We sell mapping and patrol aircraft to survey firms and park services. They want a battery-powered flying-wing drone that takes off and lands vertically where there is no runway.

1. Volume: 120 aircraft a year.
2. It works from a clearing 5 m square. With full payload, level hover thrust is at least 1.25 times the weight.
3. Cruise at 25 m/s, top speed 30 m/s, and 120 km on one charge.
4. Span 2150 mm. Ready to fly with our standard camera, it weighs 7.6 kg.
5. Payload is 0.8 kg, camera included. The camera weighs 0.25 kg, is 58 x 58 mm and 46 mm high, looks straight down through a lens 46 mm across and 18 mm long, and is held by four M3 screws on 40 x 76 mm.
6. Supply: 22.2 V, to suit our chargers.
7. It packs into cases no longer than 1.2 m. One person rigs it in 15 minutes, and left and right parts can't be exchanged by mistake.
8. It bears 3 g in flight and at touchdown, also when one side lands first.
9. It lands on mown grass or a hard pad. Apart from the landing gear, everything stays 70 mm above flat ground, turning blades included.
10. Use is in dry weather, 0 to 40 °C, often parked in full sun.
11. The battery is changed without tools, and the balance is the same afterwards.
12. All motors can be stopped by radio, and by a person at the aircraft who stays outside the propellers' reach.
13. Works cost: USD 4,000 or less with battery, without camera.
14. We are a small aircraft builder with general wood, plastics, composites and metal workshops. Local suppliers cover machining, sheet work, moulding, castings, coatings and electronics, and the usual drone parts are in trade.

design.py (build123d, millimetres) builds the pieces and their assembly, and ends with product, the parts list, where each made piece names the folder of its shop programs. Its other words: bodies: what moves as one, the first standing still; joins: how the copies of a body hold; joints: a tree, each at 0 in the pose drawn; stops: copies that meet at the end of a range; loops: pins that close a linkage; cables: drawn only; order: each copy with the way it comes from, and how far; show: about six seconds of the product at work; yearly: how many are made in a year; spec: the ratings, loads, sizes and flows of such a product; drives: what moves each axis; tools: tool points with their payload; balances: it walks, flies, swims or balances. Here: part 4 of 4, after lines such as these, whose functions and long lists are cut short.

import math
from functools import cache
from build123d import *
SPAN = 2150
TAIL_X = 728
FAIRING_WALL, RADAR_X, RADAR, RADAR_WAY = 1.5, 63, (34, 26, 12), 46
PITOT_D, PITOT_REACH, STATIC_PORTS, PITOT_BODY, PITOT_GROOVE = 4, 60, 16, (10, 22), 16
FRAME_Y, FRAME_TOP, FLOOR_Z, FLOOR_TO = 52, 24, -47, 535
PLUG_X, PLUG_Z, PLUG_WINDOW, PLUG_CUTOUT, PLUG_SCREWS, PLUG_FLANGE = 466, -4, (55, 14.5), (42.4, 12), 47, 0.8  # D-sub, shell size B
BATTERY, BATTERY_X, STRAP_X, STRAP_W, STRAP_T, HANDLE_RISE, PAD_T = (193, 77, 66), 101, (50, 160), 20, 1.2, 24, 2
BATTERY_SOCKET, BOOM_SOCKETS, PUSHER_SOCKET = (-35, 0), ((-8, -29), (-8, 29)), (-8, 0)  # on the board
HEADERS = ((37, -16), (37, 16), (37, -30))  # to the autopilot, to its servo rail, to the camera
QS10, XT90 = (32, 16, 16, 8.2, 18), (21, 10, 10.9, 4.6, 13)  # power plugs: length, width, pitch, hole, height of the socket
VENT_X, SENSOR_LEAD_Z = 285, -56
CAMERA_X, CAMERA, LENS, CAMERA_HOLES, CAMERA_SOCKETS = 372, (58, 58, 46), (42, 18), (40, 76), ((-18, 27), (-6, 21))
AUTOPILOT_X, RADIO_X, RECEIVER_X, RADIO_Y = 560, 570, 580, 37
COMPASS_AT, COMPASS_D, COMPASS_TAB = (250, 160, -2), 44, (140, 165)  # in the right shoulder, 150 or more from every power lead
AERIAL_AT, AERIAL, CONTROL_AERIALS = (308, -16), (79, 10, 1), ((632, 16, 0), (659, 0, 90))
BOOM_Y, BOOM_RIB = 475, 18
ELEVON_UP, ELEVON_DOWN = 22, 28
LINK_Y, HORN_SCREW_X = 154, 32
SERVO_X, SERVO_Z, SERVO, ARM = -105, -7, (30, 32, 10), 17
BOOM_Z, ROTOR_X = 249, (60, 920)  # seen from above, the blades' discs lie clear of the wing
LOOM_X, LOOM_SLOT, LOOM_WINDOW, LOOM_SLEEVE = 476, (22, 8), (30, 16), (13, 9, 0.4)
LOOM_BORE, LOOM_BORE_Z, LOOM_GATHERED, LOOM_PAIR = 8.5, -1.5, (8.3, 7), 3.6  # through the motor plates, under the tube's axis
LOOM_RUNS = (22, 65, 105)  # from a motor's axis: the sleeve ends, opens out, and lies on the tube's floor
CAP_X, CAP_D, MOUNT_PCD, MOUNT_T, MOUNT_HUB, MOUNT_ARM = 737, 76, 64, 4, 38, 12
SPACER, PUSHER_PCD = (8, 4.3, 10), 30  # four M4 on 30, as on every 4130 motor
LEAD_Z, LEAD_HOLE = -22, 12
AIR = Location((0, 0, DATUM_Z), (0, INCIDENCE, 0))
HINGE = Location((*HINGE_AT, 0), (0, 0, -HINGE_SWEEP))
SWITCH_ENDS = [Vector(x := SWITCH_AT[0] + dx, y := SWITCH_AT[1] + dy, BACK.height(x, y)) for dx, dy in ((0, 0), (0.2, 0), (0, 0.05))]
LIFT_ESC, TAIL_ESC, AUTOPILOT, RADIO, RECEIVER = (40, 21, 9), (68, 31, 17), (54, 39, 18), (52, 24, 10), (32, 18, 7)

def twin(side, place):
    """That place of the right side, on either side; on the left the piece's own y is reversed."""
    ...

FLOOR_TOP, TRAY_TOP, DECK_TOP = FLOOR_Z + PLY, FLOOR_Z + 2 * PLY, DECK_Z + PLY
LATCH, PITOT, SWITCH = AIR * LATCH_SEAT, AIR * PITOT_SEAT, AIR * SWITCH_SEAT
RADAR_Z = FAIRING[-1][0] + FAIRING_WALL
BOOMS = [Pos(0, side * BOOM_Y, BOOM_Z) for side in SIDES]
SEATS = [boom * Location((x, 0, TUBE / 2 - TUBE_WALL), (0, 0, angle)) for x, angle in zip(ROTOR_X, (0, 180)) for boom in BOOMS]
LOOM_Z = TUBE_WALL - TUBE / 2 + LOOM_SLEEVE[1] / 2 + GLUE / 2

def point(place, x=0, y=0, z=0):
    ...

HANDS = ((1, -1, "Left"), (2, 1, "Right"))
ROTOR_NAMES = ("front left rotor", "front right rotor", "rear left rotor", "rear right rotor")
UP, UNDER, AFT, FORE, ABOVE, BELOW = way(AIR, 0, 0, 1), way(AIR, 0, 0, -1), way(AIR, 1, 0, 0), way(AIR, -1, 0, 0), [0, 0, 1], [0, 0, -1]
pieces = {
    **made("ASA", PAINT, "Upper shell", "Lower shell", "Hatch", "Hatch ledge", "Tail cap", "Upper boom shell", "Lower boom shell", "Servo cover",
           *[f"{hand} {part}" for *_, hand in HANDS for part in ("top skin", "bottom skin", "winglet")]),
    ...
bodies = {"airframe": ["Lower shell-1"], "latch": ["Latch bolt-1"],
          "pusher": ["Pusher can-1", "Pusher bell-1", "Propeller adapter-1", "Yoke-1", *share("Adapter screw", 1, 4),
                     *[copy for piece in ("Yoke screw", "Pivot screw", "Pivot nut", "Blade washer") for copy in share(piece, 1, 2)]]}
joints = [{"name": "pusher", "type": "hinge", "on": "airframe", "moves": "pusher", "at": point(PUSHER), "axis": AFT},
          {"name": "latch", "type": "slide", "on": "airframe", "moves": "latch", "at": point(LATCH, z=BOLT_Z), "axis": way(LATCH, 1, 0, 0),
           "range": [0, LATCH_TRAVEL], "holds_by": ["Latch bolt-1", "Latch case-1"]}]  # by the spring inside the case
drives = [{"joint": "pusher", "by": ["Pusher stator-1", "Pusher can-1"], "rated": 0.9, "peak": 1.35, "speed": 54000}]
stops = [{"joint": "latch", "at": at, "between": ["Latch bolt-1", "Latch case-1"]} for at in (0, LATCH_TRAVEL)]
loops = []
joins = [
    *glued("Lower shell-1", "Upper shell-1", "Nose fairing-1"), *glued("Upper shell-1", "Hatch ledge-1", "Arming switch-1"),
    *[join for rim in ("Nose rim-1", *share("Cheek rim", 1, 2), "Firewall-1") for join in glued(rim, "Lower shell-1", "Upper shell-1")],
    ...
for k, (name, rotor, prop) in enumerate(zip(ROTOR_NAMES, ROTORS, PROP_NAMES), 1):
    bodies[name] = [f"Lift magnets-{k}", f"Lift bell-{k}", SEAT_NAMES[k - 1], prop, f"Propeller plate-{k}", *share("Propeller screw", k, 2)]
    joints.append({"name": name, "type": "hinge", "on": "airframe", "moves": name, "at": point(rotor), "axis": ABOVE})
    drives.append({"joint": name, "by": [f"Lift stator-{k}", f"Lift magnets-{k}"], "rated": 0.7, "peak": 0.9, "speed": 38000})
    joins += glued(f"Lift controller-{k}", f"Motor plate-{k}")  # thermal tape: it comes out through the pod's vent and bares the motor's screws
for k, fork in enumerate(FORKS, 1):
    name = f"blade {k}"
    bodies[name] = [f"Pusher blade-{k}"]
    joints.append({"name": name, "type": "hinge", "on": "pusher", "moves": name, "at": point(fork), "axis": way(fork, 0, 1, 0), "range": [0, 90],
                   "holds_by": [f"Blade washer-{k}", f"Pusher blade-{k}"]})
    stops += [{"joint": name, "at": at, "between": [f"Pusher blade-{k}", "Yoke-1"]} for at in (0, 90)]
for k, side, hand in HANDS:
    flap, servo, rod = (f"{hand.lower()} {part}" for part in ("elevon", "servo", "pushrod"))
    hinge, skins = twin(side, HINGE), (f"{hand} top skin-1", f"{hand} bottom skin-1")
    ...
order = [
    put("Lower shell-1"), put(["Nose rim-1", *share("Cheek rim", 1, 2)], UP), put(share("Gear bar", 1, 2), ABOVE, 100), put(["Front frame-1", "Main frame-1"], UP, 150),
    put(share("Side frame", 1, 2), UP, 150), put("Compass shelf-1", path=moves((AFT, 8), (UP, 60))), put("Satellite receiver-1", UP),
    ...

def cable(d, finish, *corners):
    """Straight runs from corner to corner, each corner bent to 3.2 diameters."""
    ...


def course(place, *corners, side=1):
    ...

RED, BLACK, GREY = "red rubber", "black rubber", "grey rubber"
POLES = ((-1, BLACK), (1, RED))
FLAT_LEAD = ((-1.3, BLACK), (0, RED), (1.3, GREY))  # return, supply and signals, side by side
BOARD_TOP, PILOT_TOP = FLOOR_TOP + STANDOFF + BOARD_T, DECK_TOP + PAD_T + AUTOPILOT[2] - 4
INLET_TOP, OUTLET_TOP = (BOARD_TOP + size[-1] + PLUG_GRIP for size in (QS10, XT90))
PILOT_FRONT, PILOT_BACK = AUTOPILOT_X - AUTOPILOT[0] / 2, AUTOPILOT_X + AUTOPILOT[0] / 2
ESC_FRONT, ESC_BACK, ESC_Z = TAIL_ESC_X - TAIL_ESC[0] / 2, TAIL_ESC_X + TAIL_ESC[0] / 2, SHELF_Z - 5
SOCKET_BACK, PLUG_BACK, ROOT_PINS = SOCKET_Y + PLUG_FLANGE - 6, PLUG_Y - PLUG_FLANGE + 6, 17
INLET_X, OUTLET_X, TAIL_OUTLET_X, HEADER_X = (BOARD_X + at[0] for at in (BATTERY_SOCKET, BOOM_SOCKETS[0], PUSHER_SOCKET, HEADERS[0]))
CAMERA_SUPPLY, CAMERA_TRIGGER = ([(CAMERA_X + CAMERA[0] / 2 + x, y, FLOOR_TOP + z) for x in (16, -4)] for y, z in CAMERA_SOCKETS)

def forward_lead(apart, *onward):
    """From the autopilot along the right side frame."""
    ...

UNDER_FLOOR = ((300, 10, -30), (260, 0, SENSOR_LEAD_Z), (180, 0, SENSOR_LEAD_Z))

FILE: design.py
cables = [
    *[cable(8.5, colour, *course(AIR, (BATTERY_X + BATTERY[0] / 2, 4.3, 16), (230, 4.3, 16), (300, 4.3, 26), (380, 4.3, 26), (415, QS10[2] / 2, 26), (INLET_X, QS10[2] / 2, 26),
                                 (INLET_X, QS10[2] / 2, INLET_TOP), side=pole)) for pole, colour in POLES],
    *[cable(4, colour, *course(AIR, (TAIL_OUTLET_X, y := pole * XT90[2] / 2, OUTLET_TOP), (TAIL_OUTLET_X, y, 7), (535, y, 7), (585, y, ESC_Z), (ESC_FRONT, y, ESC_Z)))
      for pole, colour in POLES],
    *[cable(3, BLACK, *course(AIR, (ESC_BACK, y, ESC_Z), (705, y, ESC_Z), (705, y, -18), (640, y, -18), (640, y, 2), (692, y, 2), (716, y, LEAD_Z), (TAIL_X + SPACER[2] + MOUNT_T, y, LEAD_Z)))
      for y in (-3.2, 0, 3.2)],
    cable(2, GREY, *course(AIR, (PILOT_BACK, 0, 24), (609, 0, 24), (609, 0, ESC_Z), (ESC_FRONT, 0, ESC_Z))),
    *[cable(1.2, colour, *course(AIR * Pos(apart, 0, 0), (x, 13, PILOT_TOP), (x, 13, 45), (x, RADIO_Y, 45), (x, RADIO_Y, DECK_TOP + z), side=side))
      for x, side, z in ((AUTOPILOT_X, -1, RADIO[2]), (AUTOPILOT_X + 14, 1, RECEIVER[2])) for apart, colour in FLAT_LEAD],
    cable(1.8, BLACK, *course(AIR, (RADIO_X - RADIO[0] / 2, RADIO_Y, 23), (525, RADIO_Y, 23), (500, 54, 42), (390, 58, 42), (340, 58, AERIAL_AT[1]),
                              (AERIAL_AT[0] + AERIAL[1] / 2, FRAME_Y + 2.5, AERIAL_AT[1]), side=-1)),
    *[cable(1.8, BLACK, *course(AIR, (out, RADIO_Y - RECEIVER[1] / 2, 21), (out, y, 21), (x - 20, y, 21), (x, y, DECK_TOP + 1.9))) for out, y, (x, *_) in zip((593, 590), (17, 12), CONTROL_AERIALS)],
    *[cable(2, colour, *course(AIR, (HEADER_X, y, BOARD_TOP), (HEADER_X, y, 23), (PILOT_FRONT, y, 23))) for (_, y), colour in zip(HEADERS, (GREY, RED))],
    cable(2, RED, *course(AIR, (HEADER_X, y := HEADERS[2][1], BOARD_TOP), (HEADER_X, y, -17), (495, -45, -17), (455, -45, -17), *CAMERA_SUPPLY)),
    cable(2, GREY, *course(AIR, (x := AUTOPILOT_X - 14, -13, PILOT_TOP), (x, -13, 47), (441, -46, 47), (441, -46, CAMERA_TRIGGER[0][2]), *CAMERA_TRIGGER)),
    cable(2, GREY, *forward_lead(1.2, *UNDER_FLOOR), *course(AIR, (RADAR_X, 0, SENSOR_LEAD_Z + 1.2), (RADAR_X, 0, RADAR_Z + RADAR[2]))),
    cable(2, GREY, *forward_lead(-1.2, *UNDER_FLOOR, (120, 6, SENSOR_LEAD_Z), (RADAR_X + 6, 6, SENSOR_LEAD_Z)), *course(PITOT, (0, 0, PITOT_BODY[1] + 12), (0, 0, PITOT_BODY[1]))),
    cable(2, GREY, *forward_lead(3.6, (290, 45, -17), (COMPASS_AT[0] + 3.6, 95, 3), (COMPASS_AT[0] + 3.6, COMPASS_AT[1] - COMPASS_D / 2, 3))),
    cable(2, GREY, *forward_lead(-3.6, (270, 45, -17), (230, 74, -5), (90, 74, -5)), *course(SWITCH, (0, 0, 24), (0, 0, 9))),
]

for _, side, _ in HANDS:
    boom, hinge = BOOMS[side > 0], twin(side, HINGE)
    for (pole, colour), x, lift_x, seat in zip(POLES, (PLUG_X - ROOT_PINS / 2, PLUG_X + ROOT_PINS / 2), ROTOR_X, SEATS[side > 0::2]):
        y, cup = BOOM_SOCKETS[1][1] + pole * XT90[2] / 2, LOOM_X + pole * XT90[2] / 2
        cables.append(cable(5, colour, *course(AIR, (OUTLET_X, y, OUTLET_TOP), (OUTLET_X, y, 28), (x, 72, 28), (x, 135, PLUG_Z), (x, SOCKET_BACK, PLUG_Z), side=side)))
        cables.append(cable(5, colour, *course(AIR, (x, PLUG_BACK, PLUG_Z), (x, 350, PLUG_Z), (cup, 430, 0), (cup, BOOM_Y - XT90[1] / 2, 0), side=side)))
        cables += [cable(d, hue, *course(boom, (LOOM_X + n * XT90[2] / 2, 4 * n, LOOM_Z + z), (lift_x - pole * LOOM_RUNS[2], 4 * n, LOOM_Z + z),
                                         *[(lift_x - pole * run, n * LOOM_PAIR / 2, LOOM_BORE_Z + z) for run in (LOOM_RUNS[1], LIFT_ESC[0] / 2)]))
                   for d, hue, n, z in ((3.5, BLACK, -1, 0), (3.5, RED, 1, 0), (1.2, GREY, 0, -2.3))]
        cables += [cable(2.2, BLACK, *course(seat, (-LIFT_ESC[0] / 2, y, -11.4), (-28, y, -11.4), (-28, y, 3.4), (-17, y, 3.4))) for y in (-2.4, 0, 2.4)]
    cables.append(cable(2.5, GREY, *course(AIR, (PILOT_FRONT, 9, 30), (500, 9, 30), (485, 50, 35), (PLUG_X, 75, 33), (PLUG_X, 145, PLUG_Z), (PLUG_X, SOCKET_BACK, PLUG_Z), side=side)))
    cables.append(cable(2, GREY, *course(AIR, (PLUG_X + 3, PLUG_BACK, PLUG_Z), (PLUG_X + 3, 350, PLUG_Z), (LOOM_X, 430, 0), (LOOM_X, BOOM_Y - XT90[1] / 2, 0), side=side)))
    for apart, colour in FLAT_LEAD:
        in_wing = ((PLUG_X - 2, PLUG_BACK, PLUG_Z), (PLUG_X - 2, 300, PLUG_Z), (PLUG_X - 2, 350, 2), (LOOM_X, 430, 5.5), (LOOM_X, 510, 5.5))
        cables.append(cable(1.2, colour, *course(AIR * Pos(apart, 0, 0), *in_wing, side=side),
                            *course(hinge, (SERVO_X - 35 + apart, 95, -3), *[(SERVO_X + x, LINK_Y + 25 - apart, SERVO_Z) for x in (apart - 35, 8 - SERVO[0])], side=side)))

product = {
    "name": "VTOL flying wing drone, 2150 mm span",
    "yearly": 120,
    "pieces": pieces, "bodies": bodies, "joins": joins, "joints": joints, "stops": stops, "loops": loops, "drives": drives,
    "tools": [{"on": "Camera-1", "at": point(AIR, CAMERA_X, 0, FLOOR_TOP - LENS[1]), "payload_kg": 0.55}],  # 0.8 kg with the camera
    "balances": True,
    "cables": cables,
    "order": order,
    "show": [
        {"move": {"left servo": ELEVON_DOWN, "right servo": -ELEVON_UP}, "seconds": 0.6},
        {"move": {"left servo": -ELEVON_UP, "right servo": ELEVON_DOWN}, "seconds": 0.8},
        {"move": {"left servo": 0, "right servo": 0, **{name: 1080 * hand for name, hand in zip(ROTOR_NAMES, (-1, 1, 1, -1))}}, "seconds": 1.6, "steady": True},
        {"move": {"blade 1": 90, "blade 2": 90, "pusher": 540, **{name: 1800 * hand for name, hand in zip(ROTOR_NAMES, (-1, 1, 1, -1))}}, "seconds": 1.2, "steady": True},
        {"move": {"pusher": 2160, "left servo": -12, "right servo": -12}, "seconds": 2, "steady": True},
    ],
    "spec": {"grams": 7600, "size": [None, SPAN, None], "volts": 22.2,
             "loads": [*[{"on": f"Lift base-{k}", "newtons": 40, "way": ABOVE} for k in range(1, 5)], {"on": "Pusher base-1", "newtons": 45, "way": FORE}]},  # full thrust
}
